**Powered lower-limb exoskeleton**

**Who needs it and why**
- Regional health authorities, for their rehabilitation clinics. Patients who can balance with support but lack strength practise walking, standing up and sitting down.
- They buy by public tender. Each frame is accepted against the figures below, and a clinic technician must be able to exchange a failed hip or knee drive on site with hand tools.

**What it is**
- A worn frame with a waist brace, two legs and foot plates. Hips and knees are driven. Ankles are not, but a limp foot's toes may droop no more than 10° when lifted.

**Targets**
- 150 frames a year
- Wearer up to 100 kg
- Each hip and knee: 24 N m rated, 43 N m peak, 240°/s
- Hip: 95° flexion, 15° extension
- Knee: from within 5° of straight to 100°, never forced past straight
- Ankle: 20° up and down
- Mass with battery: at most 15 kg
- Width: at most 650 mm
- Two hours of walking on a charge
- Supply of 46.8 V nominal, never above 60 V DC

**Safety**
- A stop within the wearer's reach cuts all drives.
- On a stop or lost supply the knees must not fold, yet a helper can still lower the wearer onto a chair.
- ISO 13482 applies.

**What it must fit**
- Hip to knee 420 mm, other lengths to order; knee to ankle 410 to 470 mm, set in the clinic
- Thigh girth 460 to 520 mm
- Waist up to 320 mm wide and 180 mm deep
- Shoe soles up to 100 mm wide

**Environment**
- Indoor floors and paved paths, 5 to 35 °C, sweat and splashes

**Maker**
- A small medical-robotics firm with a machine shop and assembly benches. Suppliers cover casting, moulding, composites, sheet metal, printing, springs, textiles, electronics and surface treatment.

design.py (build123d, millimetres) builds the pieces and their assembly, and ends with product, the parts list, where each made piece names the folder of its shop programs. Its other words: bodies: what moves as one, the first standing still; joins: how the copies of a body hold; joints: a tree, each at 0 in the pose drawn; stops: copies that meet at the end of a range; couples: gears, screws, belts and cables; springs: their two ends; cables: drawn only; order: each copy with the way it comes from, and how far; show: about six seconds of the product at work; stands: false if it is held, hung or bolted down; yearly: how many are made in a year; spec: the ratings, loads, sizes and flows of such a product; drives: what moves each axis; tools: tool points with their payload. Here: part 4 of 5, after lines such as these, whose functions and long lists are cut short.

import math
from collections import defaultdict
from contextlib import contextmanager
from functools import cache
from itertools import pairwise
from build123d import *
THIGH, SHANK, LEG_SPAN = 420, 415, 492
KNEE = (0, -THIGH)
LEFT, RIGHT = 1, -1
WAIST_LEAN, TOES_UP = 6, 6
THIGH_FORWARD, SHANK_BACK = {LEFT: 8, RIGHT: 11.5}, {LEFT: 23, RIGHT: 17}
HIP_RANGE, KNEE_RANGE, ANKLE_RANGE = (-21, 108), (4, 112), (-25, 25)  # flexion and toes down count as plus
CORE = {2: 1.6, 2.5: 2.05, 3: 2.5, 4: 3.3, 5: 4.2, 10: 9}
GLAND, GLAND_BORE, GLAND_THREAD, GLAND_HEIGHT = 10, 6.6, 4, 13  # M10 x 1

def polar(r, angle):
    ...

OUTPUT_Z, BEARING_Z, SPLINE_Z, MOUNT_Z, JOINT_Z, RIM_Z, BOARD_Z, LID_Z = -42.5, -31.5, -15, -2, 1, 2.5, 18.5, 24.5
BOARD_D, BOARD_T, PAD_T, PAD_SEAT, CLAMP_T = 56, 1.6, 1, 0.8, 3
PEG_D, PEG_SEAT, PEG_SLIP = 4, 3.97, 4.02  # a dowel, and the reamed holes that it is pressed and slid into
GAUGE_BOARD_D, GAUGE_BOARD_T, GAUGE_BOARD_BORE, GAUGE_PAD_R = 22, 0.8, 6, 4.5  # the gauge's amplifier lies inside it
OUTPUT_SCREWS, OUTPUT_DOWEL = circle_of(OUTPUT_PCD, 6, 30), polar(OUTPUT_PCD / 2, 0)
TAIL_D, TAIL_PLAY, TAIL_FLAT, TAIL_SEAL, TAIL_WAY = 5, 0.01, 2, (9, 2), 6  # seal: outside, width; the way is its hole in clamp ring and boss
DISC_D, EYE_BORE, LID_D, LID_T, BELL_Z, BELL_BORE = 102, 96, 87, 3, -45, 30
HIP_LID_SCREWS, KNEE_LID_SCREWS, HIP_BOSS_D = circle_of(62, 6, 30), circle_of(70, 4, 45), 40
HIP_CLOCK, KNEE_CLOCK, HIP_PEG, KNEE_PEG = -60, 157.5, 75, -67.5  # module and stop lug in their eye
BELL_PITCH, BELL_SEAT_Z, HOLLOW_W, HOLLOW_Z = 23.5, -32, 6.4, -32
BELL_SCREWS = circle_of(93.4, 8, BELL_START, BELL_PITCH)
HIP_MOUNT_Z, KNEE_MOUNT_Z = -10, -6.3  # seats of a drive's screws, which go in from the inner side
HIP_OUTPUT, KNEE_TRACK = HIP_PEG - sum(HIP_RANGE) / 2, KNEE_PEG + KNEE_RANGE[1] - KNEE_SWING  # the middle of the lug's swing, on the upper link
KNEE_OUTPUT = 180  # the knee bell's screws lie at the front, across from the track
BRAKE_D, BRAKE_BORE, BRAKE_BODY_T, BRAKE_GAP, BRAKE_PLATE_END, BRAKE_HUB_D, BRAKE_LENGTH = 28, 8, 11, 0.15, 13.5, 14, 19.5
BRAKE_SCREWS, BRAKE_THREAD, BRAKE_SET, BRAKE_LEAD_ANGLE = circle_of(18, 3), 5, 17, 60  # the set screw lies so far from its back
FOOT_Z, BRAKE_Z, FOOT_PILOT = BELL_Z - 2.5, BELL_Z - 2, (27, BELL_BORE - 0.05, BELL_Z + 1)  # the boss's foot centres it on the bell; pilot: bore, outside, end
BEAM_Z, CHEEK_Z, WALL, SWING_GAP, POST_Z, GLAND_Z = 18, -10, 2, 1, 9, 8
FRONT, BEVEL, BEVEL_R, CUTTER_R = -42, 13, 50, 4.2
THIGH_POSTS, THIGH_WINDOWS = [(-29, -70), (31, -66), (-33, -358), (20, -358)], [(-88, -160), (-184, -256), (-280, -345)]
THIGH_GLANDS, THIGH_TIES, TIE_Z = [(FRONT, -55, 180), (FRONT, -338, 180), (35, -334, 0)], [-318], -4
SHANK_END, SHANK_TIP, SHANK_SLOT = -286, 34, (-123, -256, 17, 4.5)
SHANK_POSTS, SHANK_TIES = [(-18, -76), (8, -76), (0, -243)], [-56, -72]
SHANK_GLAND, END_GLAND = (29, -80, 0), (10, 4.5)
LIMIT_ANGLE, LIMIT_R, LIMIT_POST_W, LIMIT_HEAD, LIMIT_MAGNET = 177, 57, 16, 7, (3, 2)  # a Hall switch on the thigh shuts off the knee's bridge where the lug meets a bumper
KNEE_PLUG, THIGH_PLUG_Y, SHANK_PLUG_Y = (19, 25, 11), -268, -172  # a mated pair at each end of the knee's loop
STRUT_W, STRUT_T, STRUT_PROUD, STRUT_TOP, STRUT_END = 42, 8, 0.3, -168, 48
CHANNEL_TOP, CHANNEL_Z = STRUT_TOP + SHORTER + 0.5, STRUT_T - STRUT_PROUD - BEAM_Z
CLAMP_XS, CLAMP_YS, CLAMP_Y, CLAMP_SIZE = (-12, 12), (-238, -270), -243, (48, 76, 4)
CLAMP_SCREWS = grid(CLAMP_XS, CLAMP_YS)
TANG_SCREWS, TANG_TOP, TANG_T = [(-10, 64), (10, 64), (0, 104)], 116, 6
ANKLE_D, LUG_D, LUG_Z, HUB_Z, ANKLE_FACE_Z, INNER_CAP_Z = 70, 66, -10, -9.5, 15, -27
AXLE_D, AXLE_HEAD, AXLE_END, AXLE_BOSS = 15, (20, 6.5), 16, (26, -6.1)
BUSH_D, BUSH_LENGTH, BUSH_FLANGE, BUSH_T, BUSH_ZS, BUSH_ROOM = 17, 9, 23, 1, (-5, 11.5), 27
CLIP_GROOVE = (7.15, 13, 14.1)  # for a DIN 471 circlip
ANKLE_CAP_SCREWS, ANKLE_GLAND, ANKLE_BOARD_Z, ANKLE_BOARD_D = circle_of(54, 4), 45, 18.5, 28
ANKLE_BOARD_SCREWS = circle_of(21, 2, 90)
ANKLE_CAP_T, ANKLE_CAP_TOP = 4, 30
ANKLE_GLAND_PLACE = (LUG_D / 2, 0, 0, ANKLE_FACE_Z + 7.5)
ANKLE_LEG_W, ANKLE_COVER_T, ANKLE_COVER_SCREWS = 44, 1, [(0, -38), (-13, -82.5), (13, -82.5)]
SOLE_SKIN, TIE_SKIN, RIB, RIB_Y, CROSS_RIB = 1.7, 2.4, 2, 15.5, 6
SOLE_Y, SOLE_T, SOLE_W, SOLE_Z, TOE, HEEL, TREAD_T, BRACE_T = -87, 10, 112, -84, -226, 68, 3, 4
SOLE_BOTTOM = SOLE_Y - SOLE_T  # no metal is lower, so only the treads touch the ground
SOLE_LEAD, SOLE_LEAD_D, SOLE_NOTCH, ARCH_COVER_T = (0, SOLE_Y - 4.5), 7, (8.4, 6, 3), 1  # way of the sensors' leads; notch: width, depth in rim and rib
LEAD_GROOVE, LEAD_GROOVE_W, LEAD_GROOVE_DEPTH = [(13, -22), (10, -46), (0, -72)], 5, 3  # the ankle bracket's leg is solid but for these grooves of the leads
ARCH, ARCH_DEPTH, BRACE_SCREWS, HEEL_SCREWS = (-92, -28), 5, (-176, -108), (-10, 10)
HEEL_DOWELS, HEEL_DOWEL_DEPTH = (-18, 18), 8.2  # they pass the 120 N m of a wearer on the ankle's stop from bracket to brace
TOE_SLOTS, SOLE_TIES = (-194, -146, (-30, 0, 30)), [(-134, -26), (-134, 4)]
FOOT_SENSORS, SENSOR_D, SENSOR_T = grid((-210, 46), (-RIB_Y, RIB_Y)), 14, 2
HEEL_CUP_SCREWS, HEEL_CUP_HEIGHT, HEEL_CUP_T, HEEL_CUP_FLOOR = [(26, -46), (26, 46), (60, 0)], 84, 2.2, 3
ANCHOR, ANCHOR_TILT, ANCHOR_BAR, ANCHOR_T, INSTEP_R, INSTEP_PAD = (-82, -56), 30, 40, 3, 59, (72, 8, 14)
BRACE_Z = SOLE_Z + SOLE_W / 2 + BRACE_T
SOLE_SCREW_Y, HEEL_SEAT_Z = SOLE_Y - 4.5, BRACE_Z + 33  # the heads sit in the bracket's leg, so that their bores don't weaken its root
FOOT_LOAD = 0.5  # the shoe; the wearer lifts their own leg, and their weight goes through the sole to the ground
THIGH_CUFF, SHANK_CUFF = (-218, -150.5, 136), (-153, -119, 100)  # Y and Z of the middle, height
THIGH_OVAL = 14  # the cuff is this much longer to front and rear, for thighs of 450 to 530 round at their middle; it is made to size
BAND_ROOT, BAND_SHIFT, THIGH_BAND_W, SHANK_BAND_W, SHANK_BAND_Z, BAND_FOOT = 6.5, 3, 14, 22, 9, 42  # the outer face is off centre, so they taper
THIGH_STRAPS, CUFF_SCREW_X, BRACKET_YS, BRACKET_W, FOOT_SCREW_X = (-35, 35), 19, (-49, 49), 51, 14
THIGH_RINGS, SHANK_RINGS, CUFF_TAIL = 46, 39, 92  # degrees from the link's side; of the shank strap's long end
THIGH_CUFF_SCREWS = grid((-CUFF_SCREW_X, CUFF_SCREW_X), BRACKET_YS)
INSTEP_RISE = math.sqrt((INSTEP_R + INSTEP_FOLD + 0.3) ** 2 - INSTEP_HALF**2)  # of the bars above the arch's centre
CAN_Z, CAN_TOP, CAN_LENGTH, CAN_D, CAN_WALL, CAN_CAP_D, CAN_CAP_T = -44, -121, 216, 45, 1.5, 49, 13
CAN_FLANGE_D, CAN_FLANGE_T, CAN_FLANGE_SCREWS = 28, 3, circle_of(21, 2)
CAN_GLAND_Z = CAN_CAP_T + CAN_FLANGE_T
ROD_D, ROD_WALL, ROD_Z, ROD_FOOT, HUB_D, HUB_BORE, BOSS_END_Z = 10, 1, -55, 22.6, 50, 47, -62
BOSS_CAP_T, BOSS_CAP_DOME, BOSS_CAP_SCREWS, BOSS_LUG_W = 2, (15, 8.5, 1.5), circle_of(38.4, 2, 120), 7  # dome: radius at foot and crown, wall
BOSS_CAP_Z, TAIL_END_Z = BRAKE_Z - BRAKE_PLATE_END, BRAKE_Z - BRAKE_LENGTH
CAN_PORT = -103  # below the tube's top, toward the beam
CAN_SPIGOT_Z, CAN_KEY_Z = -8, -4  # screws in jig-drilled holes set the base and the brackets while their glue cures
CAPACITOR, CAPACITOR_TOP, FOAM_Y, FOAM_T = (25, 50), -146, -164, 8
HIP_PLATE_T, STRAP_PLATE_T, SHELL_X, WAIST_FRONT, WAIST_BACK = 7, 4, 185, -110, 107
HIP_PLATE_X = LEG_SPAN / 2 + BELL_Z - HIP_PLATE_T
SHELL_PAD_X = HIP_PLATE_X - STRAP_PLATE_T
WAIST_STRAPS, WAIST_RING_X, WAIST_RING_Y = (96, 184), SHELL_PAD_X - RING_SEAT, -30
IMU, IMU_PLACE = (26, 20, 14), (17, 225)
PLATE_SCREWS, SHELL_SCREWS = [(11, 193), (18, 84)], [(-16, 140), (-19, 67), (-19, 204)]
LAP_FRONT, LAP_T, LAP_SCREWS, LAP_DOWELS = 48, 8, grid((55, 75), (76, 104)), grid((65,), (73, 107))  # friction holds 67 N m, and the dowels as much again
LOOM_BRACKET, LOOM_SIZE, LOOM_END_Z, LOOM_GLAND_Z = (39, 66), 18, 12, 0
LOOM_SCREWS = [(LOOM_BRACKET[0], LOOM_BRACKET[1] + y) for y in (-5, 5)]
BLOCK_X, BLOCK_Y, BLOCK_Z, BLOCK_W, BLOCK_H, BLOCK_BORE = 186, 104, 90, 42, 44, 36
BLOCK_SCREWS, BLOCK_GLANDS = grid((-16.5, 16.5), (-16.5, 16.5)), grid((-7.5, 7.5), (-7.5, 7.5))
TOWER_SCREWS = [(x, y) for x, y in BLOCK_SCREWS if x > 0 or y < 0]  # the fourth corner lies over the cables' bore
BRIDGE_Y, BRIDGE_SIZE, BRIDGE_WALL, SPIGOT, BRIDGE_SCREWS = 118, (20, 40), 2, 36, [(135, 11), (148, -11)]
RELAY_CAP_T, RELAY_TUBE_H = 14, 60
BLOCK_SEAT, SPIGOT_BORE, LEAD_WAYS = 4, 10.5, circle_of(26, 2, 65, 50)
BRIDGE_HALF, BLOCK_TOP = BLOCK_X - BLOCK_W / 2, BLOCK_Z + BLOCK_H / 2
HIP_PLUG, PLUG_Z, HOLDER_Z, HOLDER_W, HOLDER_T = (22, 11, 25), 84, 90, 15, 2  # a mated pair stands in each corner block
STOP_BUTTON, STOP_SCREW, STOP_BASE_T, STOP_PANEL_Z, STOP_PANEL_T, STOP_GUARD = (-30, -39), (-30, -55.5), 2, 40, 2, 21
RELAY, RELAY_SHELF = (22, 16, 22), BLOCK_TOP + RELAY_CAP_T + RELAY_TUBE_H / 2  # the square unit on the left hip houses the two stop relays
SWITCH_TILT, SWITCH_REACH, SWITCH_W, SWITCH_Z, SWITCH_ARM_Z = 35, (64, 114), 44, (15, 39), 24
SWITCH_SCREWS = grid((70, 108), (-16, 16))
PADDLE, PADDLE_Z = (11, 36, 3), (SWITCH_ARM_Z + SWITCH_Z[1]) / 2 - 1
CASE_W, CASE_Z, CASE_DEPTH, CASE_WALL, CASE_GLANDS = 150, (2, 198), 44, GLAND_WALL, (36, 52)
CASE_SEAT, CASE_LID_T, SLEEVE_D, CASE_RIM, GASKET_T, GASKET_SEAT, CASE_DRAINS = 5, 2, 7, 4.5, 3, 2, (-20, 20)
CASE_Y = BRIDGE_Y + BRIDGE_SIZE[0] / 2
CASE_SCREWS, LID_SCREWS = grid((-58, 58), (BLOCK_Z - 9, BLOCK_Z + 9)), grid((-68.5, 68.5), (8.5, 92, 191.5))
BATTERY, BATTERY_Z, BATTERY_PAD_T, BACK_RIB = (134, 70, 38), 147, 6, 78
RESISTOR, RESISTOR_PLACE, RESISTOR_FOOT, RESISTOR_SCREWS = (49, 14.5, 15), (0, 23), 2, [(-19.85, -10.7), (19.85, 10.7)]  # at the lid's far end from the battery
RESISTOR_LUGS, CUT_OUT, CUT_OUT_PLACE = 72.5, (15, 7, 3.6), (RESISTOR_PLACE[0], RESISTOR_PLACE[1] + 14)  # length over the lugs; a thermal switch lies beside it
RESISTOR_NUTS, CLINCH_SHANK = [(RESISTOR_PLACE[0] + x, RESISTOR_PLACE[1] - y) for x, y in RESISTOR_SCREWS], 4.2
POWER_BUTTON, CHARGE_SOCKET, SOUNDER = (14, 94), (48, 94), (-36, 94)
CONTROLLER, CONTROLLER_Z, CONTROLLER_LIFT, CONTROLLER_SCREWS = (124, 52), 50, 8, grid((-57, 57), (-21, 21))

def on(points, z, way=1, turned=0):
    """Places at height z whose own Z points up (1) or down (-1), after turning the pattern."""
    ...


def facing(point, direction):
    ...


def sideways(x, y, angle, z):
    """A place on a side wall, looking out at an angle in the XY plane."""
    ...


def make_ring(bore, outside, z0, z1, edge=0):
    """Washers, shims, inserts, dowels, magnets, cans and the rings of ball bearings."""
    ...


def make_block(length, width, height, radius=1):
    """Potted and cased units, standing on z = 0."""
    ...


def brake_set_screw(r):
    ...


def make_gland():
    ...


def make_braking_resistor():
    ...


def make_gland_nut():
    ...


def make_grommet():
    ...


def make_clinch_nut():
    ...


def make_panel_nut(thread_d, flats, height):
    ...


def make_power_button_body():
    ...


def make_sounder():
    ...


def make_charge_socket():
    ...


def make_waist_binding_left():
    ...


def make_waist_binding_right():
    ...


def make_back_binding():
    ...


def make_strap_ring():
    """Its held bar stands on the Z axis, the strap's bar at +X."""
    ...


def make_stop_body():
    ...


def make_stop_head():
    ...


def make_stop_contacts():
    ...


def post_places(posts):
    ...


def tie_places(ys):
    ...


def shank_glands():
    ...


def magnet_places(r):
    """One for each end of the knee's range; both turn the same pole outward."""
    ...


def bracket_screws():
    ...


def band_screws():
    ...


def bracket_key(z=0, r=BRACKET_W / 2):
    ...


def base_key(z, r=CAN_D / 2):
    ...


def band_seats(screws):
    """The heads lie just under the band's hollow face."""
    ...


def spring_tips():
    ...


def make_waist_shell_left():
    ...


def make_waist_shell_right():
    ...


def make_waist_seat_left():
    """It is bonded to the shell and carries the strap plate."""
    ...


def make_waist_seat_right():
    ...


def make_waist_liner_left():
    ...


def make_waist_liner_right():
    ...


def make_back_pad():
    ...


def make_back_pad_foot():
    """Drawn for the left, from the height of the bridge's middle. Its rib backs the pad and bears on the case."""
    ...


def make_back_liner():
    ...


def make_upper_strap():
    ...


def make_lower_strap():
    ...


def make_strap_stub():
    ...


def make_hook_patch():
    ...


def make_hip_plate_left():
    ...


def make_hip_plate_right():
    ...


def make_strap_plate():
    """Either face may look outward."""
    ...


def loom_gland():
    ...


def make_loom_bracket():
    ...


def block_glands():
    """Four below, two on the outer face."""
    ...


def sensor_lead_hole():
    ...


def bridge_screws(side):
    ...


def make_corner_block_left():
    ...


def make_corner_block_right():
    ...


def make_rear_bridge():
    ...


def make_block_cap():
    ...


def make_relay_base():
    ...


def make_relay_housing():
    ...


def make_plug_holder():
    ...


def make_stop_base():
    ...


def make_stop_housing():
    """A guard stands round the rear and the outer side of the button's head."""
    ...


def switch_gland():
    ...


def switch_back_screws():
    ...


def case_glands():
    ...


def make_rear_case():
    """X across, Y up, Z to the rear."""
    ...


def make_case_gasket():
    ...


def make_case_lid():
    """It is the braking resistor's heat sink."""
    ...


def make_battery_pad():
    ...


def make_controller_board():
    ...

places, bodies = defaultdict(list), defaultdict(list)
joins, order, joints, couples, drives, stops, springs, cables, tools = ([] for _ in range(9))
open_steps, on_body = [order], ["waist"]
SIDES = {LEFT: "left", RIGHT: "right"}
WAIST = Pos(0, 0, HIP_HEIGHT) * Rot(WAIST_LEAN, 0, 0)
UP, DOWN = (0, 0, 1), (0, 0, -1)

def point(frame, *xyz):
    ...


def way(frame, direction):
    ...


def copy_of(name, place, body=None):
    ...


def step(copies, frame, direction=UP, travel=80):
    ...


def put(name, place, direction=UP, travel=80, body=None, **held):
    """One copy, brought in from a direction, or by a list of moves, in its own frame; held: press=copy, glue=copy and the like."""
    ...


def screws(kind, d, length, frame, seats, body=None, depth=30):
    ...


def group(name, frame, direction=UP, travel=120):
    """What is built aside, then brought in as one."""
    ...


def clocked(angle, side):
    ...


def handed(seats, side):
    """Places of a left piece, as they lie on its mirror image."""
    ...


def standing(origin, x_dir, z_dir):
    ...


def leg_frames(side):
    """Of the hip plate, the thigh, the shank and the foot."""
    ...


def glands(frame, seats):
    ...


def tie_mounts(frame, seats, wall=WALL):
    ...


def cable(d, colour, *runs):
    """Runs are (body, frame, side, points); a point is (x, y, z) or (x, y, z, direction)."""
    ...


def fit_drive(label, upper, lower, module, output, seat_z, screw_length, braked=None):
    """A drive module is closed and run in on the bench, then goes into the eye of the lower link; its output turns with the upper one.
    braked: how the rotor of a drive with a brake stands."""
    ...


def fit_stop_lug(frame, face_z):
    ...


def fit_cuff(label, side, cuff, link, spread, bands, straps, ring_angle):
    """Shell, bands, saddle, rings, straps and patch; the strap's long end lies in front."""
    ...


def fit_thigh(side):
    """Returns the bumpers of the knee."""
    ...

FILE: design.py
def fit_shank(side, bumpers):
    name, (_, thigh, shank, _) = SIDES[side], leg_frames(side)
    on_body[0] = body = f"{name} shank"
    upper, module, output = f"{name} thigh", shank * clocked(KNEE_CLOCK, side), thigh * Pos(*KNEE) * clocked(KNEE_OUTPUT, side)
    spin = thigh * Pos(*KNEE) * Rot(0, 0, -90)  # the brake's set screw looks down, away from the rod
    with group(body, shank):
        beam = put(f"Shank beam {name}", shank)
        lug = fit_stop_lug(shank * clocked(KNEE_PEG, side), HUB_Z)
        for seat in handed(magnet_places(DISC_D / 2 - LIMIT_MAGNET[1] - 0.1), side):
            put("Limit magnet", shank * seat, travel=15, glue=beam)
        put("Knee plug", shank * Pos(0, SHANK_PLUG_Y, CHANNEL_Z + WALL), glue=beam)
        tie_mounts(shank, handed(tie_places(SHANK_TIES), side))
        fit_drive(f"{name} knee", upper, body, module, output, KNEE_MOUNT_Z, 8, spin)
        put("Short bush", shank * handed(shank_glands(), side)[-1] * Pos(0, 0, -2 * GLAND_THREAD), travel=20, glue=beam)
        glands(shank, handed(shank_glands(), side))
        put("Knee lid", module)
        screws("Sunk", 4, 8, module, on(KNEE_LID_SCREWS, LID_Z + LID_T))
    put("Knee bell", output, DOWN, body=upper)
    screws("Cap", 3, 20, output, on(BELL_SCREWS, BELL_SEAT_Z, -1), upper)
    with group(f"{name} knee brake", output, DOWN):
        put(f"Knee boss {name}", output, body=upper)
        put("Knee brake body", output * Pos(0, 0, BRAKE_Z), DOWN, body=upper)
        screws("Sunk", 3, 6, output, on(BRAKE_SCREWS, BELL_Z), upper)
    screws("Cap", 4, 10, output, on(OUTPUT_SCREWS, FOOT_Z, -1), upper, 60)
    put("Knee brake armature", spin * Pos(0, 0, BRAKE_Z), DOWN, body=f"{name} knee rotor")  # a foil sets its gap
    put("Set screw", spin * Pos(0, 0, BRAKE_Z) * brake_set_screw(TAIL_FLAT + 5), travel=35, body=f"{name} knee rotor")
    flexion = THIGH_FORWARD[side] + SHANK_BACK[side]
    joints.insert(len(joints) - 1, {"name": f"{name} knee", "type": "hinge", "on": upper, "moves": body, "at": point(shank, 0, 0, 0), "axis": [1, 0, 0], "range": [end - flexion for end in KNEE_RANGE]})
    stops.extend({"joint": f"{name} knee", "at": end - flexion, "between": [lug, bumper]} for end, bumper in zip(KNEE_RANGE, bumpers))
    with group(f"{body} cuff", shank, DOWN):
        cuff = shank * standing((0, *SHANK_CUFF[:2]), UP, (0, 1, 0))
        shell = fit_cuff(body, side, cuff, "Shank", 0, (SHANK_BAND_Z,), (0,), SHANK_RINGS)
    screws("Cap", 5, 20, shank, on(band_screws(), CHANNEL_Z + WALL))
    put(f"Shank plate {name}", shank)
    screws("Cap", 3, 12, shank, handed(post_places(SHANK_POSTS), side))
    put("Shank liner", cuff, "opened", glue=shell)  # rolled up and laid in


def fit_canister(side):
    name, (_, thigh, _, _) = SIDES[side], leg_frames(side)
    on_body[0] = body = f"{name} thigh"
    can = thigh * standing((0, CAN_TOP, CAN_Z), UP, (0, 1, 0))
    with group(f"{name} canister", can, UP, 12):
        tube = put("Canister tube", can)
        with group(f"{name} capacitor", can):
            capacitor = put("Bus capacitor", can * Pos(0, 0, CAPACITOR_TOP - CAN_TOP - CAPACITOR[1]))
            put("Capacitor ring", can * Pos(0, 0, FOAM_Y - CAN_TOP), glue=[capacitor, tube])
        for y in BRACKET_YS:
            bracket = can * Pos(0, 0, THIGH_CUFF[0] + y - CAN_TOP)
            put("Cuff bracket", bracket, travel=200, glue=tube)
            screws("Sunk", 3, 6, bracket, [bracket_key()])
        top = put("Canister top", can, glue=tube)
        put("Short bush", can * Pos(0, 0, CAN_GLAND_Z - 2 * GLAND_THREAD), glue=top)
        put("Canister flange", can * Pos(0, 0, CAN_CAP_T))
        screws("Cap", 2.5, 6, can, on(CAN_FLANGE_SCREWS, CAN_GLAND_Z))
        glands(can, on([(0, 0)], CAN_GLAND_Z))
        base = put("Canister base", can * Location((0, 0, -CAN_LENGTH), (180, 0, 0)), glue=tube)
        screws("Button", 3, 6, can, [base_key(-CAN_LENGTH - CAN_KEY_Z)])
        rod = put("Canister rod", thigh * standing((0, ROD_FOOT - THIGH, ROD_Z), UP, (0, 1, 0)), DOWN, 40, glue=base)  # its foot slides into the knee's boss
        put("Rod collar", thigh * standing((0, HUB_D / 2 + 0.2 - THIGH, ROD_Z), UP, (0, 1, 0)), DOWN, 40, glue=rod)
    screws("Cap", 4, 8, thigh, on(bracket_screws(), WALL - BEAM_Z))
    put(f"Thigh plate {name}", thigh)
    screws("Cap", 3, 12, thigh, handed(post_places(THIGH_POSTS), side))
    cuff = thigh * standing((0, *THIGH_CUFF[:2]), UP, (0, 1, 0))
    with group(f"{body} cuff", thigh, DOWN, 60):
        shell = fit_cuff(body, side, cuff, "Thigh", THIGH_OVAL, BRACKET_YS, THIGH_STRAPS, THIGH_RINGS)
    screws("Sunk", 4, 14, cuff, band_seats(THIGH_CUFF_SCREWS))
    put("Thigh liner", cuff, "opened", glue=shell)  # rolled up and laid in
    cap = thigh * Pos(*KNEE) * Rot(0, 0, 180 if side == LEFT else -60)  # its screws meet the boss's lugs
    put("Boss cap", cap, DOWN, 20)
    screws("Sunk", 3, 6, cap, on(BOSS_CAP_SCREWS, BOSS_CAP_Z - BOSS_CAP_T, -1))


def fit_foot(side, frame):
    sole = frame * standing((0, SOLE_Y, SOLE_Z), (side, 0, 0), (0, 1, 0))
    plate = put("Foot plate", sole)
    tie_mounts(sole, on(SOLE_TIES, 0), TIE_SKIN)
    for seat in on(FOOT_SENSORS, SENSOR_T - SOLE_T, -1):
        put("Foot sensor", sole * seat, glue=plate)
    put("Arch cover", sole * Pos(0, 0, ARCH_DEPTH - SOLE_T - ARCH_COVER_T), DOWN, glue=plate)
    for tread_name in ("Toe tread", "Heel tread"):
        put(tread_name, sole * Pos(0, 0, -SOLE_T - TREAD_T), DOWN, glue=plate)
    put("Heel cup", sole)
    screws("Sunk", 4, 10, sole, on(HEEL_CUP_SCREWS, HEEL_CUP_FLOOR))
    anchors = []
    for hand, brace in ((side, frame * Pos(0, 0, BRACE_Z - BRACE_T)), (-side, frame * Location((0, 0, SOLE_Z - SOLE_W / 2), (0, 180, 0)))):
        last = put(f"Side brace {SIDES[hand]}", brace)
        screws("Sunk", 4, 12, brace, on([(hand * x, SOLE_SCREW_Y) for x in BRACE_SCREWS], BRACE_T))
        anchor = brace * Pos(hand * ANCHOR[0], ANCHOR[1], BRACE_T) * Rot(0, 0, hand * ANCHOR_TILT)
        anchors.append(put("Strap anchor", anchor))
        put("Anchor washer", anchor * Pos(0, 0, ANCHOR_T))
        screws("Button", 4, 8, anchor, on([(0, 0)], ANCHOR_T + 1))
    screws("Button", 5, 12, brace, on([(x, SOLE_SCREW_Y) for x in HEEL_SCREWS], BRACE_T))
    put("Blanking plug", brace * Pos(*SOLE_LEAD, BRACE_T), press=last)
    arch = frame * Pos(side * ANCHOR[0], ANCHOR[1], SOLE_Z) * Rot(0, 0, side * ANCHOR_TILT) * standing((0, ANCHOR_BAR - INSTEP_RISE, 0), UP, (-1, 0, 0))
    strap = put("Instep strap", arch, "threaded", tie=anchors)  # folded back through its anchors: one end is sewn, the other holds by hook and loop
    put("Instep pad", arch * Rot(0, 0, 90), (-1, 0, 0), 12, glue=strap)
    put("Instep tab", arch * Rot(0, 0, 50), (1, 0, 0), 30, sew=strap)
    tools.append({"on": plate, "at": point(sole, ARCH[1], 0, 0), "payload_kg": FOOT_LOAD})


def fit_ankle(side):
    name, (_, _, shank, foot) = SIDES[side], leg_frames(side)
    upper, body, ankle = f"{name} shank", f"{name} foot", shank * Pos(0, -SHANK, -STRUT_PROUD)
    with group(f"{name} ankle", ankle, (0, -1, 0)):
        on_body[0] = upper
        lug = put("Ankle lug", ankle)
        axle = put("Ankle axle", ankle, DOWN, press=lug)
        put("Encoder magnet", ankle * Pos(0, 0, AXLE_END - 2.5), glue=axle)
        put("Ankle inner cap", ankle, DOWN)
        screws("Sunk", 3, 8, ankle, on([(0, 0)], INNER_CAP_Z, -1))
        put("Strut", ankle, DOWN)
        screws("Sunk", 4, 14, ankle, on(TANG_SCREWS, -BEAM_Z, -1))
        first, last = (point(ankle, side * tip.X, tip.Y, tip.Z) for tip in spring_tips())
        springs.append({"copy": put(f"Ankle spring {name}", ankle), "from": [upper, first], "to": [body, last], "window": True})  # greased; both legs drop into their slots while it is slack
        on_body[0] = body
        with group(f"{name} ankle bushes", foot):
            bracket = put("Ankle bracket", foot)
            for z, outward in zip(BUSH_ZS, (-1, 1)):
                put("Ankle bush", foot * on([(0, 0)], z, outward)[0], press=bracket)
        put("Axle washer", ankle * Pos(0, 0, BUSH_ZS[1] + BUSH_T), body=upper)
        put("Circlip", ankle * Pos(0, 0, CLIP_GROOVE[1]), body=upper, snap=axle)
    clamp = shank * Location((0, 0, -BEAM_Z - STRUT_PROUD), (0, 180, 0))
    put("Strut clamp", clamp, body=upper)
    screws("Sunk", 5, 20, clamp, on(CLAMP_SCREWS, CLAMP_SIZE[2]), upper)
    for x in HEEL_DOWELS:
        put("Dowel", foot * Location((x, SOLE_SCREW_Y, BRACE_Z + HEEL_DOWEL_DEPTH), (180, 0, 0)), travel=30, press=bracket)
    with group(body, foot, DOWN, 60):
        fit_foot(side, foot)
    screws("Cap", 5, 50, foot, on([(x, SOLE_SCREW_Y) for x in HEEL_SCREWS], HEEL_SEAT_Z))
    put("Sole sleeve", foot * Pos(*SOLE_LEAD, BRACE_Z - BRACE_T), glue=bracket)
    cap = foot * clocked(ANKLE_GLAND, side)
    with group(f"{name} ankle cap", cap):
        put("Ankle outer cap", cap)
        put("Ankle board", cap * Location((0, 0, ANKLE_BOARD_Z + BOARD_T), (180, 0, 0)))
        screws("Tapping", 2.2, 6.5, cap, on(ANKLE_BOARD_SCREWS, ANKLE_BOARD_Z, -1))
        put("Gland nut", cap * standing((ANKLE_GLAND_PLACE[0], 0, ANKLE_GLAND_PLACE[3]), (0, 1, 0), (1, 0, 0)), (0, -1, 0), 20)
        glands(cap, [sideways(*ANKLE_GLAND_PLACE)])
    screws("Button", 3, 10, foot, on(ANKLE_CAP_SCREWS, ANKLE_FACE_Z + ANKLE_CAP_T))
    put("Ankle cover", foot * Pos(0, 0, ANKLE_FACE_Z))
    screws("Button", 3, 6, foot, on(ANKLE_COVER_SCREWS, ANKLE_FACE_Z + ANKLE_COVER_T))
    joints.append({"name": f"{name} ankle", "type": "hinge", "on": upper, "moves": body, "at": point(foot, 0, 0, 0), "axis": [1, 0, 0], "range": [end + TOES_UP for end in ANKLE_RANGE]})
    stops.extend({"joint": f"{name} ankle", "at": end + TOES_UP, "between": [lug, bracket]} for end in ANKLE_RANGE)


CASE = WAIST * standing((0, CASE_Y, 0), (-1, 0, 0), (0, 1, 0))


def block_top(side):
    return WAIST * Pos(side * BLOCK_X, BLOCK_Y, BLOCK_TOP)


def fit_relays(top):
    base = put("Relay base", top)
    for seat in on(LEAD_WAYS, RELAY_CAP_T):
        put("Relay bush", top * seat, glue=base)
    with group("relays", top):
        housing = put("Relay housing", top * Pos(0, 0, RELAY_CAP_T))
        for seat in on(TOWER_SCREWS, RELAY_CAP_T, -1) + on(BLOCK_SCREWS, RELAY_CAP_T + RELAY_TUBE_H):
            put("Insert M3", top * seat, press=housing)  # knurled and set hot
        for lift in (1, -1):
            put("Stop relay", top * on([(0, 0)], RELAY_SHELF - BLOCK_TOP + lift, lift)[0], glue=housing)
    screws("Cap", 3, 60, top, on(TOWER_SCREWS, BLOCK_SEAT - BLOCK_H, -1))
    top *= Pos(0, 0, RELAY_CAP_T + RELAY_TUBE_H)
    put("Block cap", top)
    screws("Cap", 3, 16, top, on(BLOCK_SCREWS, RELAY_CAP_T - BLOCK_SEAT))


def fit_stop_button(top):
    button = top * Pos(*STOP_BUTTON, STOP_PANEL_Z)
    with group("stop button", top):
        housing = put("Stop housing", top)
        put("Insert M3", top * on([STOP_SCREW], STOP_BASE_T, -1)[0], press=housing)  # knurled and set hot
        step([copy_of("Stop button body", button), copy_of("Stop button head", button)], button)
        put("Stop button nut", button, DOWN)
        put("Stop button contacts", button, DOWN)
        put("Stop base", top, DOWN)
        screws("Button", 3, 6, top, on([STOP_SCREW], 0, -1))
    screws("Cap", 3, 16, top, on(BLOCK_SCREWS, RELAY_CAP_T - BLOCK_SEAT))

def fit_corner(side):
    name, top = SIDES[side], block_top(side)
    block = put(f"Corner block {name}", WAIST, (side, 0, 0))
    put("Sensor bush", WAIST * handed([sensor_lead_hole()], side)[0], travel=15, glue=block)
    screws("Cap", 5, 12, WAIST, bridge_screws(side))
    for y, z in LAP_DOWELS:
        put("Dowel", WAIST * facing((side * (HIP_PLATE_X - 6), y, z), (side, 0, 0)), press=block)
    with group(f"{name} hip plug", top):
        holder = put("Plug holder", top * Pos(0, 0, HOLDER_Z - BLOCK_TOP), glue=block)
        put("Hip plug", top * Pos(0, 0, PLUG_Z - BLOCK_TOP), glue=holder)
    glands(WAIST, handed(block_glands()[: 6 if side == LEFT else 5], side))


def fit_hip_plate(side):
    """With its shell; returns the shell, its seat and the rings of the upper and lower strap."""
    name, hip = SIDES[side], leg_frames(side)[0]
    inner = BELL_Z - HIP_PLATE_T
    with group(f"{name} hip plate", hip):
        put("Grommet", hip * Pos(0, 0, inner), DOWN, 20, glue=put(f"Hip plate {name}", hip))
        loom = hip * Pos(side * LOOM_BRACKET[0], LOOM_BRACKET[1]) * clocked(0, side)
        put("Cable bush", loom * loom_gland() * Pos(0, 0, -LOOM_SIZE), DOWN, 20, glue=put("Loom bracket", loom))
        screws("Sunk", 4, 14, hip, handed(on(LOOM_SCREWS, inner, -1), side))
        glands(loom, [loom_gland()])
    screws("Sunk", 5, 14, hip, handed(on(LAP_SCREWS, BELL_Z), side))
    with group(f"{name} waist shell", WAIST, (0, -1, 0), 220):
        shell = put(f"Waist shell {name}", WAIST)
        put(f"Waist binding {name}", WAIST, "wound", glue=shell)  # pushed on along the rim
        seat = put(f"Waist seat {name}", WAIST, (side, 0, 0), 30, glue=shell)
        for y, z in SHELL_SCREWS:
            put("Insert M4", WAIST * facing((side * SHELL_PAD_X, y, z), (side, 0, 0)), press=seat)  # knurled and set hot
        rings = [put("Strap ring", WAIST * standing((side * WAIST_RING_X, WAIST_RING_Y, z), (0, -1, 0), (0, 0, side)), (0, 1, 0)) for z in WAIST_STRAPS[::-1]]
        put("Strap plate", WAIST * Plane.YZ.offset(SHELL_PAD_X if side == LEFT else -HIP_PLATE_X).location, (0, 0, side))
        screws("Button", 4, 10, hip, handed(on(SHELL_SCREWS, inner), side))
        put(f"Waist liner {name}", WAIST, "opened", glue=shell)  # rolled up and laid in
    screws("Sunk", 4, 12, hip, handed(on(PLATE_SCREWS, BELL_Z), side))
    return shell, seat, rings


def fit_case():
    with group("back pad", WAIST, (0, -1, 0)):
        pad = put("Back pad", WAIST)
        put("Back binding", WAIST, "wound", glue=pad)  # pushed on along the rim
        feet = [put("Back pad foot", WAIST * Location((0, 0, BLOCK_Z), (0, turned, 0)), (0, 1, 0), 20, glue=pad) for turned in (0, 180)]
        for x, z in CASE_SCREWS:
            put("Insert M4", WAIST * sideways(x, BRIDGE_Y - BRIDGE_SIZE[0] / 2, 90, z), press=feet[x < 0])  # knurled and set hot
        put("Back liner", WAIST, (0, -1, 0), glue=pad)
    step([copy_of("Spacer sleeve", WAIST * sideways(x, CASE_Y, 90, z)) for x, z in CASE_SCREWS], CASE)
    with group("rear case", CASE):
        case = put("Rear case", CASE)
        board = CASE * Pos(0, CONTROLLER_Z, CONTROLLER_LIFT)
        for seat in [*[CASE * p for p in on(LID_SCREWS, CASE_DEPTH)], *[board * p for p in on(CONTROLLER_SCREWS, 0)]]:
            put("Insert M3", seat, press=case)  # knurled and set hot
        for seat in case_glands():
            put("Gland nut", CASE * seat, DOWN, 10)
        glands(CASE, case_glands())
    screws("Cap", 4, 30, CASE, on(CASE_SCREWS, CASE_SEAT))
    put("Controller board", board)
    screws("Button", 3, 6, board, on(CONTROLLER_SCREWS, BOARD_T))
    put("Battery", CASE * Pos(0, BATTERY_Z, CASE_WALL))
    lid = CASE * Pos(0, 0, CASE_DEPTH)
    put("Case gasket", lid * Pos(0, 0, -GASKET_SEAT), glue=case)
    with group("case lid", lid):
        sheet = put("Case lid", lid)
        for seat in on(RESISTOR_NUTS, CASE_LID_T):
            put("Clinch nut M3", lid * seat, travel=30, press=sheet)
        put("Battery pad", lid * Pos(0, BATTERY_Z, -BATTERY_PAD_T), DOWN, glue=sheet)
        resistor = lid * Location((*RESISTOR_PLACE, 0), (180, 0, 0))
        put("Braking resistor", resistor)
        screws("Button", 3, 6, resistor, on(RESISTOR_SCREWS, RESISTOR_FOOT))
        put("Thermal switch", lid * Location((*CUT_OUT_PLACE, 0), (180, 0, 0)), glue=sheet)
        button, socket, sounder = (lid * Pos(*spot, CASE_LID_T) for spot in (POWER_BUTTON, CHARGE_SOCKET, SOUNDER))
        put("Sounder", sounder)
        put("Sounder nut", sounder, DOWN)
        step([copy_of("Power button body", button), copy_of("Power button head", button, "power button")], button)
        joints.append({"name": "power button", "type": "slide", "on": "waist", "moves": "power button", "at": point(button, 0, 0, 1.5), "axis": way(button, DOWN), "range": [0, 1.5]})
        put("Power button nut", button, DOWN)
        put("Charge socket", socket)
        put("Charge socket nut", socket, DOWN)
    screws("Button", 3, 6, lid, on(LID_SCREWS, CASE_LID_T))


def fit_waist():
    put("Rear bridge", WAIST)
    for side in SIDES:
        fit_corner(side)
    fit_relays(block_top(LEFT))
    fit_case()
    (left_shell, left_seat, left_rings), (*_, right_rings) = (fit_hip_plate(side) for side in SIDES)
    fit_stop_button(block_top(RIGHT))
    put("Motion sensor", WAIST * Plane.YZ.offset(SHELL_PAD_X).location * Pos(*IMU_PLACE), glue=left_seat)
    lower, upper = (WAIST * Pos(0, 0, z) for z in WAIST_STRAPS)
    put("Hook patch", lower, (0.3, -1, 0), 30, glue=left_shell)
    # The waist straps are not knotted: their loops are sewn, and their free ends hold by hook and loop
    put("Strap stub", lower, "threaded", tie=left_rings[1])
    put("Lower strap", lower, "threaded", tie=right_rings[1])
    strap = put("Upper strap", upper, "threaded", tie=[left_rings[0], right_rings[0]])
    put("Waist patch", upper, (0.3, -1, 0), 30, sew=strap)


SWITCH = leg_frames(LEFT)[0] * Rot(0, 0, SWITCH_TILT)


def fit_switch_box():
    on_body[0] = "waist"
    with group("switch box", SWITCH):
        box = put("Switch box", SWITCH)
        glands(SWITCH, [switch_gland()])
        put("Paddle switch", SWITCH * standing((SWITCH_REACH[0], 0, PADDLE_Z), UP, (-1, 0, 0)), travel=12, glue=box)
        put("Switch back", SWITCH * Pos(0, 0, LOOM_END_Z), DOWN)
        screws("Button", 3, 8, SWITCH, on(SWITCH_SCREWS, LOOM_END_Z, -1))
    screws("Button", 3, 8, SWITCH, on(switch_back_screws(), SWITCH_Z[0]))


AHEAD, BACK, RISING, FALLING = (-1, 0, 0), (1, 0, 0), (0, 1, 0), (0, -1, 0)  # in a leg


def cable_tie(body, frame, side, at, heading):
    """Returns the points of the two cables that it binds."""
    on_body[0] = body
    along = Vector(side * heading[0], *heading[1:])
    put("Cable tie", frame * standing((side * at[0], *at[1:]), along.cross(Vector(DOWN)).cross(along), along), "tied")
    return [(*at[:2], at[2] + z) for z in (-2.6, 3.1)]


def plug_tail(x, y):
    """Cores that rise beside a corner block's plug and turn down into its upper half, with slack to draw it."""
    across = BLOCK_Y + math.copysign(2.5, y)
    return [(BLOCK_X + x, BLOCK_Y + y, HOLDER_Z - 3, UP), (BLOCK_X + x, BLOCK_Y + y, BLOCK_TOP, UP), (BLOCK_X + 0.7 * x, (BLOCK_Y + y + across) / 2, BLOCK_TOP + 8, (-x, -y, 0)), (BLOCK_X + 0.3 * x, across, PLUG_Z + HIP_PLUG[2], DOWN)]


def board_leads(link, clock, power, signals):
    """From a link's hollow through the drive's cable slot to the sockets of its board."""
    turned = lambda points: [(*tuple(Vector(x, y).rotate(Axis.Z, clock))[:2], z, tuple(Vector(heading).rotate(Axis.Z, clock))) for x, y, z, heading in points]
    cable(3.6, "red", (*link, power + turned([(37.6, 0, 15, (-0.2, 0, 1)), (31, 0, 21.6, AHEAD), (24, 0, 21.6, AHEAD)])))
    cable(2, "black", (*link, signals + turned([(36.5, 3.8, 16, UP), (31, 4.2, 22, AHEAD), (24, 8, 22.5, (-0.5, 1, 0)), (19.5, 11.8, 22, AHEAD)])))


def lay_waist_cables(side):
    name, (hip, thigh, _, _) = SIDES[side], leg_frames(side)
    waist, plate, link = ("waist", WAIST, side), ("waist", hip, side), (f"{name} thigh", thigh, side)
    (x0, x1), (y0, y1), floor = [BLOCK_X + d for d in (-7.5, 7.5)], [BLOCK_Y + d for d in (-7.5, 7.5)], BLOCK_Z - BLOCK_H / 2 + GLAND_THREAD
    low, case_y, trunk_way, drop_way = floor - GLAND_THREAD - GLAND_HEIGHT, CASE_Y + 17, (1, -0.4, 0.4), (-1, -0.4, 0)
    trunk, drop = cable_tie(*waist, (106, 122, -30), trunk_way), cable_tie(*link, (40, -60, -46), drop_way)
    cable(6, "red", (*waist, [(CASE_GLANDS[0], case_y, 30, DOWN), (CASE_GLANDS[0], case_y, -11, DOWN), (72, 134, -40, (1, -0.4, 0)), (*trunk[0], trunk_way), (146, 106, -2, (0.6, -0.25, 0.8)), (x0, y0, low - 4, UP), (x0, y0, floor, UP), (x0 + 1, y0 + 3, PLUG_Z, UP)]))
    cable(5, "black", (*waist, [(CASE_GLANDS[1], case_y, 30, DOWN), (CASE_GLANDS[1], case_y, -11, DOWN), (78, 136, -33, (1, -0.4, 0)), (*trunk[1], trunk_way), (146, 113, 4, (0.6, -0.2, 0.8)), (x0, y1, low - 4, UP), (x0, y1, floor, UP), (x0 + 1, y1 - 3, PLUG_Z, UP)]))
    cable(6, "red", (*waist, [(x1, y0, floor + 2, DOWN), (x1, y0, low, DOWN), (208, 128, -24, (0.1, -0.2, -1))]),
          (*link, [(*drop[0], drop_way), (0, CAN_TOP + CAN_GLAND_Z + GLAND_HEIGHT, CAN_Z, FALLING), (0, CAPACITOR_TOP, CAN_Z, FALLING)]))
    cable(5, "black", (*waist, [(x1, y1, floor + 2, DOWN), (x1, y1, low, DOWN), (213, 130, -29, (0.1, -0.2, -1))]),
          (*link, [(*drop[1], drop_way), (8, -88, -24, (-0.4, -0.7, 0.6)), (0, -125, -7, FALLING), (-2, THIGH_PLUG_Y + KNEE_PLUG[1] / 2, -10.5, FALLING)]))
    cable(5, "black", (*waist, [(BLOCK_X + 15, BLOCK_Y, BLOCK_Z - 9, BACK), (220, BLOCK_Y, BLOCK_Z - 9, BACK)]),
          (*plate, [(74, 69, 0, (-1, -0.2, 0)), (50, LOOM_BRACKET[1], LOOM_GLAND_Z, AHEAD), (16, LOOM_BRACKET[1], LOOM_GLAND_Z, AHEAD), (-44, 58, 26, (-1, -0.4, 0.2))]),
          (*link, [(-92, -6, 20, FALLING), (FRONT - 14, THIGH_GLANDS[0][1], GLAND_Z, BACK), (FRONT + 8, THIGH_GLANDS[0][1], GLAND_Z, BACK)]))
    for colour, start, beside in (("red", (x1, y0, floor + 2, UP), (5, -12)), ("black", (x1, y1, floor + 2, UP), (12, 9.5)), ("black", (BLOCK_X + 15, BLOCK_Y, BLOCK_Z - 9, (-1, -1, 0)), (11, -10))):
        cable(3, colour, (*waist, [start, *plug_tail(*beside)]))
    entry = (FRONT + 8, THIGH_GLANDS[0][1], GLAND_Z, BACK)
    board_leads(link, HIP_CLOCK, [entry, (-4, -52, 7, (1, 0.4, 0)), (12, -40, 8, (1, 0.7, 0.2))], [entry, (-4, -52, 11, (1, 0.4, 0)), (16, -39, 10, (1, 0.6, 0))])
    cable(1.5, "grey", (*plate, [(*polar(-GAUGE_PAD_R, HIP_OUTPUT), OUTPUT_Z - GAUGE_BOARD_T - 0.8, (*polar(1, HIP_OUTPUT), 0)), (0, 0, -48, DOWN), (0, 0, -54, DOWN), (8, 5, -60, (0.8, 0.6, 0))]),
          (*waist, [(181, 50, 38, (-0.1, 0.7, 0.7)), (177, 68, 80, (0, 0.3, 1)), (BLOCK_X - 9, 80, BLOCK_Z - 1.1, RISING), (BLOCK_X - 9, 90, BLOCK_Z - 1.1, RISING), (BLOCK_X - 9, BLOCK_Y - 10, BLOCK_Z + 6, UP), *plug_tail(-9, -10)[1:]]))


def lay_leg_cables(side):
    name, (_, thigh, shank, foot) = SIDES[side], leg_frames(side)
    upper, lower, shoe = (f"{name} thigh", thigh, side), (f"{name} shank", shank, side), (f"{name} foot", foot, side)
    port, (above, below), (inlet, outlet) = CAN_TOP + CAN_PORT, *[(y + KNEE_PLUG[1] / 2, y - KNEE_PLUG[1] / 2) for y in (THIGH_PLUG_Y, SHANK_PLUG_Y)]
    cable(3.6, "red", (*upper, [(0, CAPACITOR_TOP - CAPACITOR[1], CAN_Z, FALLING), (0, port, -22, (0, -0.5, 0.85)), (2.5, port - 20, -11.5, FALLING), (2.5, above, -10.5, FALLING)]))
    round_brake = [(GAUGE_PAD_R, 0, OUTPUT_Z - GAUGE_BOARD_T - 0.8, BACK), (13, 0, BRAKE_Z + 1, (1, 0, -0.2)), (18, 1, -50.5, (0, 0.4, -1)), (15.5, 8.5, ROD_Z, (-0.5, 1, 0)), (7, 15, ROD_Z, (-1, 0.5, 0)), (0, ROD_FOOT + 1, ROD_Z, RISING)]
    cable(1.5, "grey", (*upper, [*[(x, y - THIGH, z, heading) for x, y, z, heading in round_brake], (0, -330, ROD_Z, RISING), (3, -250, -44, (0, 1, 0.1)),
                                 (4.5, port, -24, UP), (6, port - 12, -11.5, FALLING), (6, above, -10.5, FALLING)]))
    x, y = polar(BRAKE_D / 2, BRAKE_LEAD_ANGLE)
    for colour, off in (("red", 1.5), ("black", -1.5)):  # the brake's coil
        cable(1.2, colour, (*upper, [(x, y - THIGH, ROD_Z + off, (-0.3, 1, 0)), (0, ROD_FOOT + 1 - THIGH, ROD_Z + off, RISING), (0, -330, ROD_Z + off, RISING), (4.5, -250, -44 + off, (0, 1, 0.1)),
                                     (5.8, port - off, -24, UP), (7.8, port - 12, -11.5 - off, FALLING), (7.8, above, -10.5 - off, FALLING)]))
    x, y = polar(LIMIT_R + LIMIT_HEAD, LIMIT_ANGLE)
    entry = (FRONT + 7, THIGH_GLANDS[1][1], GLAND_Z, BACK)
    cable(5, "black", (*upper, [(x, y - THIGH, GLAND_Z, AHEAD), (-81, -392, GLAND_Z, RISING), (-79, -362, GLAND_Z, RISING), (FRONT - 14, THIGH_GLANDS[1][1], GLAND_Z, BACK), entry]))
    cable(2, "black", (*upper, [entry, (-20, -310, 0, RISING), (-20, above + 4, -8, RISING), (-13, above + 12, -10, BACK), (-6, above, -10.5, FALLING)]))
    plug_z = CHANNEL_Z + WALL + KNEE_PLUG[2] / 2
    for colour, d, off in (("red", 3.6, 1.4), ("black", 2.8, -1.8)):  # the knee's loop is clamped at both ends, and stands out freely in the fold of the knee
        z = GLAND_Z + off
        cable(d, colour, (*upper, [(2 * off, below, -10.5, FALLING), (8 + off, -312, z - 4, (0, -1, 0.3)), (26, THIGH_GLANDS[2][1], z, BACK), (49, THIGH_GLANDS[2][1], z, BACK), (132, -392, z, FALLING)]),
              (*lower, [(SHANK_GLAND[0] + 14, SHANK_GLAND[1], z, AHEAD), (26, SHANK_GLAND[1], z, AHEAD), (16, -93, z, FALLING), (2 * off, inlet, plug_z, FALLING)]))
    board_leads(lower, KNEE_CLOCK, *[[(x, outlet, plug_z, FALLING), (x - 9, outlet - 11, z, AHEAD), (x - 18, outlet, z, RISING), (x - 12, -115, z, RISING), (-5, -76, z, RISING), (-9, -50, z, (-0.6, 1, 0)),
                                      (*polar(r, 222), 10, (*polar(1, 132), 0)), (*polar(r, 180), 10, RISING)] for x, z, r in ((-2, 4, 40.5), (-3, 7.5, 45))])
    inward = (*polar(-1, ANKLE_GLAND), 0)
    for colour, off in (("red", 1.55), ("black", -1.55)):  # the turn inside the shank is spare length for the strut's setting
        low, cap = END_GLAND[1] + off, ANKLE_GLAND_PLACE[3] + off
        spare = [(13, -212, 0.5 + off, FALLING), (-1, -226, 3 + off, AHEAD), (-15, -212, 6 + off, RISING), (-1, -198, 9 + off, BACK), (13, -212, 10 + off, FALLING)]
        cable(3, colour, (*lower, [(5, outlet, plug_z + off, FALLING), *spare, (END_GLAND[0], -262, low, FALLING), (END_GLAND[0], SHANK_END - 14, low, FALLING), (46, -347, 31 + off, (0.4, -1, 0.3))]),
              (*shoe, [(*polar(44, ANKLE_GLAND), cap, inward), (*polar(14.5, ANKLE_GLAND), cap, inward)]))
    floor, edge, groove = SOLE_BOTTOM + 1, RIB_Y - SENSOR_D / 2, ANKLE_FACE_Z - LEAD_GROOVE_DEPTH / 2
    for x, y in FOOT_SENSORS:  # each sensor has its own lead, and a common one with its neighbour
        ahead, off, z = math.copysign(1, x), math.copysign(0.55, x), math.copysign(0.55, y)
        bundle = [(-2, -2, 22, (-1, -1, 0)), (-8.5, -8.5, 22, (-1, -1, 0)), (-10.9, -10.9, 18.4, DOWN), (-13, -17, 14, (0, -1, -0.3)), (-12.5, -27, groove, FALLING), *[(-u, v, groove, FALLING) for u, v in LEAD_GROOVE[1:]], (0, -88, groove, FALLING)]
        lane = SOLE_Z + side * 3 + z
        along = [(-10, floor + 0.5, lane, AHEAD), (-26, SOLE_Y - 4, lane, AHEAD), (x + 36, SOLE_Y - 4, lane, AHEAD)] if x < 0 else [(10, floor + 0.5, lane, BACK)]
        cable(1, "black", (*shoe, [*[(u + off, v, w + z, heading) for u, v, w, heading in bundle], (off, SOLE_LEAD[1] - 1.5 + z, 5, DOWN), (off, SOLE_LEAD[1] - 1.5 + z, BRACE_Z - 8, DOWN), (off + 2 * z, floor + 0.5, SOLE_Z + RIB_Y + 3, DOWN),
                                   (off + 2 * z, floor + 0.5, SOLE_Z + RIB_Y - 3, DOWN), *along, (x - 4 * ahead, floor, SOLE_Z + math.copysign(edge + 1.5, y), (ahead, 0, 2 * z))]))
        if y > 0:
            cable(1, "red", (*shoe, [(x, floor, SOLE_Z - edge, UP), (x, floor, SOLE_Z + edge, UP)]))


def bridge_lead(d, colour, side, socket, y, rise, onward):
    """From a socket of the controller through the bridge into a corner block."""
    (x, z), lift, level = socket, CASE_Y + CONTROLLER_LIFT + 7, BLOCK_Z + rise
    cable(d, colour, ("waist", WAIST, side, [(x, lift, z, RISING), (x / 4, lift + 5, level - 12, (-x / 60, -0.2, 1)), (3, CASE_Y, level, (0.2, -1, 0)), (24, BRIDGE_Y + y, level, BACK), (BLOCK_X - 12, BRIDGE_Y + y, level, BACK), *onward]))


def lay_case_cables():
    case, waist, switch = ("waist", CASE, 1), ("waist", WAIST, 1), ("waist", SWITCH, 1)
    edge, lift = CONTROLLER_Z + 20, CONTROLLER_LIFT + 7
    for colour, x in (("red", 30), ("black", 35)):
        cable(3.5, colour, (*case, [(x, BATTERY_Z - BATTERY[1] / 2, 28, FALLING), (x, edge, lift, FALLING)]))
    for (x, y), depth, apart, colours in ((POWER_BUTTON, 23, 2.5, ("yellow", "yellow")), (CHARGE_SOCKET, 15, 1.5, ("red", "black"))):  # to the battery's protection board
        for off, colour in zip((-apart, apart), colours):
            tag = CASE_DEPTH + CASE_LID_T - depth
            cable(1.5, colour, (*case, [(x + off, y, tag, DOWN), (x + off, y + 7, tag - 7, RISING), (x + off, BATTERY_Z - BATTERY[1] / 2, 21, (0, 1, 0.3))]))
    for end, colour in ((1, "red"), (-1, "black")):
        (x, y), z = RESISTOR_PLACE, CASE_DEPTH - RESISTOR[2] / 2
        lug = x + end * (RESISTOR_LUGS / 2 - 2)
        cable(2, colour, (*case, [(lug, y, z, RISING), (lug, y + 14, z, RISING), (9.5 + 13 * end, y + 25, z - 2, (-end, 0, -0.3)), (9.5 - 1.5 * end, CONTROLLER_Z - 6, lift + 8, DOWN)]))
    for off in (-1, 1):
        (x, y), z = CUT_OUT_PLACE, CASE_DEPTH - CUT_OUT[2] / 2
        cable(1.2, "yellow", (*case, [(x - CUT_OUT[0] / 2, y + off, z, (-1, 0, 0)), (x - 24, y + 12 + off, z - 6, (-1, 1, -0.6)), (-42 + 0.6 * off, edge, lift, DOWN)]))
        x, y = SOUNDER
        cable(1.2, "grey", (*case, [(x + 2.5 * off, y, CASE_DEPTH + CASE_LID_T - 21, DOWN), (x + 2.5 * off, y - 8, 20, FALLING), (-32 + 0.6 * off, CONTROLLER_Z + 14, lift, DOWN)]))
    for side, socket in ((LEFT, (54, CONTROLLER_Z + 9)), (RIGHT, (-54, CONTROLLER_Z - 6))):  # torque gauges
        bridge_lead(2, "grey", side, socket, -3.5, -2.8, [(BLOCK_X - 4, BLOCK_Y + 9, PLUG_Z - 5, (0.4, -1, 0)), (BLOCK_X - 2, BLOCK_Y + 3, PLUG_Z, UP)])
    for (x, y), socket, rise, top in zip(LEAD_WAYS, (0, -5), (-1.2, 2), (RELAY_SHELF - 12, RELAY_SHELF + 12)):  # through the relays and back
        bridge_lead(3, "red", LEFT, (socket, edge), -1, rise, [(BLOCK_X + x, BLOCK_Y + y + 0.7, BLOCK_Z + 14, UP), (BLOCK_X + x, BLOCK_Y + y + 0.7, top, UP)])
    x, y = LEAD_WAYS[1]
    bridge_lead(1.5, "grey", LEFT, (10, edge), -3.6, 2.6, [(BLOCK_X + x, BLOCK_Y + y - 1.5, BLOCK_Z + 14, UP), (BLOCK_X + x, BLOCK_Y + y - 1.5, RELAY_SHELF - 12, UP)])  # relay coils
    entry = (BLOCK_X + 15, BLOCK_Y, BLOCK_Z + 12, BACK)
    bridge_lead(2.4, "grey", LEFT, (21, edge), -3.8, 0, [(BLOCK_X + 2, BLOCK_Y + 14, BLOCK_Z + 3, (1, -0.1, 0.4)), (BLOCK_X + 13, BLOCK_Y + 7, BLOCK_Z + 10, (0.3, -1, 0.2)), entry])  # paddle switch
    cable(4.5, "red", (*waist, [entry, (221, BLOCK_Y, BLOCK_Z + 12, BACK), (250, 88, 105, (0.7, -0.7, 0)), (270, 58, 99, (0.3, -0.4, -0.85))]),
          (*switch, [(SWITCH_REACH[1] - 17, SWITCH_W / 2 + 14, switch_gland().position.Z, FALLING), (SWITCH_REACH[1] - 17, 16, switch_gland().position.Z, FALLING), (80, 0, PADDLE_Z, AHEAD), (SWITCH_REACH[0] + 3, 0, PADDLE_Z, AHEAD)]))
    x, y, deck = BLOCK_X - STOP_BUTTON[0], BLOCK_Y + STOP_BUTTON[1], BLOCK_TOP + STOP_BASE_T + 3
    cable(1.2, "yellow", ("waist", WAIST, RIGHT, [(x - 4.4, y - 7, deck + 2, (1, -1, 0)), (x + 4.4, y - 7, deck + 2, (1, 1, 0))]))  # the stop button's two contacts lie in series
    for off in (-1, 1):
        bridge_lead(1.5, "yellow", RIGHT, (-32 + 1.1 * off, edge), off - 1.5, 1.5, [(BLOCK_X - 8, BLOCK_Y + 11 + off, BLOCK_Z + 12, UP), (BLOCK_X - 8 + off, BLOCK_Y + 3, deck + 1, FALLING),
                                                                      (BLOCK_X + 4 + off, BLOCK_Y - 20, deck, (0.6, -0.8, 0)), (x + 4.4 * off, y + 7, deck + 1, (0.8, -0.6, 0))])
    cable(2, "black", (*waist, [(SHELL_PAD_X + 4, IMU_PLACE[0] + IMU[0] / 2, IMU_PLACE[1], RISING), (187, 52, 200, (-0.1, 0.2, -1)), (178, 68, 108, DOWN), (BLOCK_X - 9, 80, BLOCK_Z + 1, RISING), (BLOCK_X - 9, 90, BLOCK_Z + 1, RISING),
                                (BLOCK_X - 6, BLOCK_Y - 10, PLUG_Z - 2, (0.3, 0.3, -1)), (BLOCK_X - 1, BLOCK_Y - 3, PLUG_Z, UP)]))


fit_waist()
for leg in SIDES:
    fit_shank(leg, fit_thigh(leg))
    fit_canister(leg)
    fit_ankle(leg)
    lay_waist_cables(leg)
    lay_leg_cables(leg)
fit_switch_box()
lay_case_cables()

if __name__ == "__main__":
    assembly = Compound(children=[
        *[place * piece for piece in [make_rear_bridge()] for place in places["Rear bridge"]],  # Rear bridge
        *[place * piece for piece in [make_corner_block_left()] for place in places["Corner block left"]],  # Corner block left
        *[place * piece for piece in [make_ring(4.6, 5.9, -7.5, 0)] for place in places["Sensor bush"]],  # Sensor bush
        *[place * piece for piece in [make_gland()] for place in places["Cable gland"]],  # Cable gland
        *[place * piece for piece in [make_ring(0, PEG_D, 0, 12, 0.3)] for place in places["Dowel"]],  # Dowel
        *[place * piece for piece in [make_plug_holder()] for place in places["Plug holder"]],  # Plug holder
        *[place * piece for piece in [make_block(*HIP_PLUG)] for place in places["Hip plug"]],  # Hip plug
        *[place * piece for piece in [make_relay_base()] for place in places["Relay base"]],  # Relay base
        *[place * piece for piece in [make_ring(4.6, 6.9, -2, 0)] for place in places["Relay bush"]],  # Relay bush
        *[place * piece for piece in [make_relay_housing()] for place in places["Relay housing"]],  # Relay housing
        *[place * piece for piece in [make_ring(3, 4, -4, 0)] for place in places["Insert M3"]],  # Insert M3
        *[place * piece for piece in [make_block(*RELAY)] for place in places["Stop relay"]],  # Stop relay
        *[place * piece for piece in [make_block_cap()] for place in places["Block cap"]],  # Block cap
        *[place * piece for piece in [make_corner_block_right()] for place in places["Corner block right"]],  # Corner block right
        *[place * piece for piece in [make_stop_housing()] for place in places["Stop housing"]],  # Stop housing
        *[place * piece for piece in [make_stop_body()] for place in places["Stop button body"]],  # Stop button body
        *[place * piece for piece in [make_stop_head()] for place in places["Stop button head"]],  # Stop button head
        *[place * piece for piece in [make_ring(16, 20, -6, -2)] for place in places["Stop button nut"]],  # Stop button nut
        *[place * piece for piece in [make_stop_contacts()] for place in places["Stop button contacts"]],  # Stop button contacts
        *[place * piece for piece in [make_stop_base()] for place in places["Stop base"]],  # Stop base
        *[place * piece for piece in [make_back_pad()] for place in places["Back pad"]],  # Back pad
        *[place * piece for piece in [make_back_binding()] for place in places["Back binding"]],  # Back binding
        *[place * piece for piece in [make_back_pad_foot()] for place in places["Back pad foot"]],  # Back pad foot
        *[place * piece for piece in [make_ring(4, 5, -6, 0)] for place in places["Insert M4"]],  # Insert M4
        *[place * piece for piece in [make_back_liner()] for place in places["Back liner"]],  # Back liner

        *[place * piece for piece in [make_ring(4.3, SLEEVE_D, -BRIDGE_SIZE[0], 0)] for place in places["Spacer sleeve"]],  # Spacer sleeve
        *[place * piece for piece in [make_rear_case()] for place in places["Rear case"]],  # Rear case
        *[place * piece for piece in [make_gland_nut()] for place in places["Gland nut"]],  # Gland nut
        *[place * piece for piece in [make_controller_board()] for place in places["Controller board"]],  # Controller board
        *[place * piece for piece in [make_block(*BATTERY, 3)] for place in places["Battery"]],  # Battery
        *[place * piece for piece in [make_case_gasket()] for place in places["Case gasket"]],  # Case gasket
        *[place * piece for piece in [make_case_lid()] for place in places["Case lid"]],  # Case lid
        *[place * piece for piece in [make_battery_pad()] for place in places["Battery pad"]],  # Battery pad
        *[place * piece for piece in [make_braking_resistor()] for place in places["Braking resistor"]],  # Braking resistor
        *[place * piece for piece in [make_block(*CUT_OUT)] for place in places["Thermal switch"]],  # Thermal switch
        *[place * piece for piece in [make_sounder()] for place in places["Sounder"]],  # Sounder
        *[place * piece for piece in [make_panel_nut(12, 14, 3)] for place in places["Sounder nut"]],  # Sounder nut
        *[place * piece for piece in [make_clinch_nut()] for place in places["Clinch nut M3"]],  # Clinch nut M3
        *[place * piece for piece in [make_power_button_body()] for place in places["Power button body"]],  # Power button body
        *[place * piece for piece in [make_ring(0, 9, -1, 1.8, 0.25)] for place in places["Power button head"]],  # Power button head
        *[place * piece for piece in [make_panel_nut(12, 14, 3)] for place in places["Power button nut"]],  # Power button nut
        *[place * piece for piece in [make_charge_socket()] for place in places["Charge socket"]],  # Charge socket
        *[place * piece for piece in [make_panel_nut(10, 12, 2.5)] for place in places["Charge socket nut"]],  # Charge socket nut
        *[place * piece for piece in [make_hip_plate_left()] for place in places["Hip plate left"]],  # Hip plate left
        *[place * piece for piece in [make_grommet()] for place in places["Grommet"]],  # Grommet
        *[place * piece for piece in [make_loom_bracket()] for place in places["Loom bracket"]],  # Loom bracket
        *[place * piece for piece in [make_ring(GLAND_BORE, CORE[GLAND] - 0.1, 0, LOOM_SIZE - GLAND_THREAD)] for place in places["Cable bush"]],  # Cable bush
        *[place * piece for piece in [make_waist_shell_left()] for place in places["Waist shell left"]],  # Waist shell left
        *[place * piece for piece in [make_waist_binding_left()] for place in places["Waist binding left"]],  # Waist binding left
        *[place * piece for piece in [make_waist_seat_left()] for place in places["Waist seat left"]],  # Waist seat left
        *[place * piece for piece in [make_strap_ring()] for place in places["Strap ring"]],  # Strap ring
        *[place * piece for piece in [make_strap_plate()] for place in places["Strap plate"]],  # Strap plate
        *[place * piece for piece in [make_waist_liner_left()] for place in places["Waist liner left"]],  # Waist liner left
        *[place * piece for piece in [make_hip_plate_right()] for place in places["Hip plate right"]],  # Hip plate right
        *[place * piece for piece in [make_waist_shell_right()] for place in places["Waist shell right"]],  # Waist shell right
        *[place * piece for piece in [make_waist_binding_right()] for place in places["Waist binding right"]],  # Waist binding right
        *[place * piece for piece in [make_waist_seat_right()] for place in places["Waist seat right"]],  # Waist seat right
        *[place * piece for piece in [make_waist_liner_right()] for place in places["Waist liner right"]],  # Waist liner right
        *[place * piece for piece in [make_block(*IMU, 2)] for place in places["Motion sensor"]],  # Motion sensor
        *[place * piece for piece in [make_hook_patch()] for place in places["Hook patch"]],  # Hook patch
        *[place * piece for piece in [make_strap_stub()] for place in places["Strap stub"]],  # Strap stub
        *[place * piece for piece in [make_lower_strap()] for place in places["Lower strap"]],  # Lower strap
        *[place * piece for piece in [make_upper_strap()] for place in places["Upper strap"]],  # Upper strap
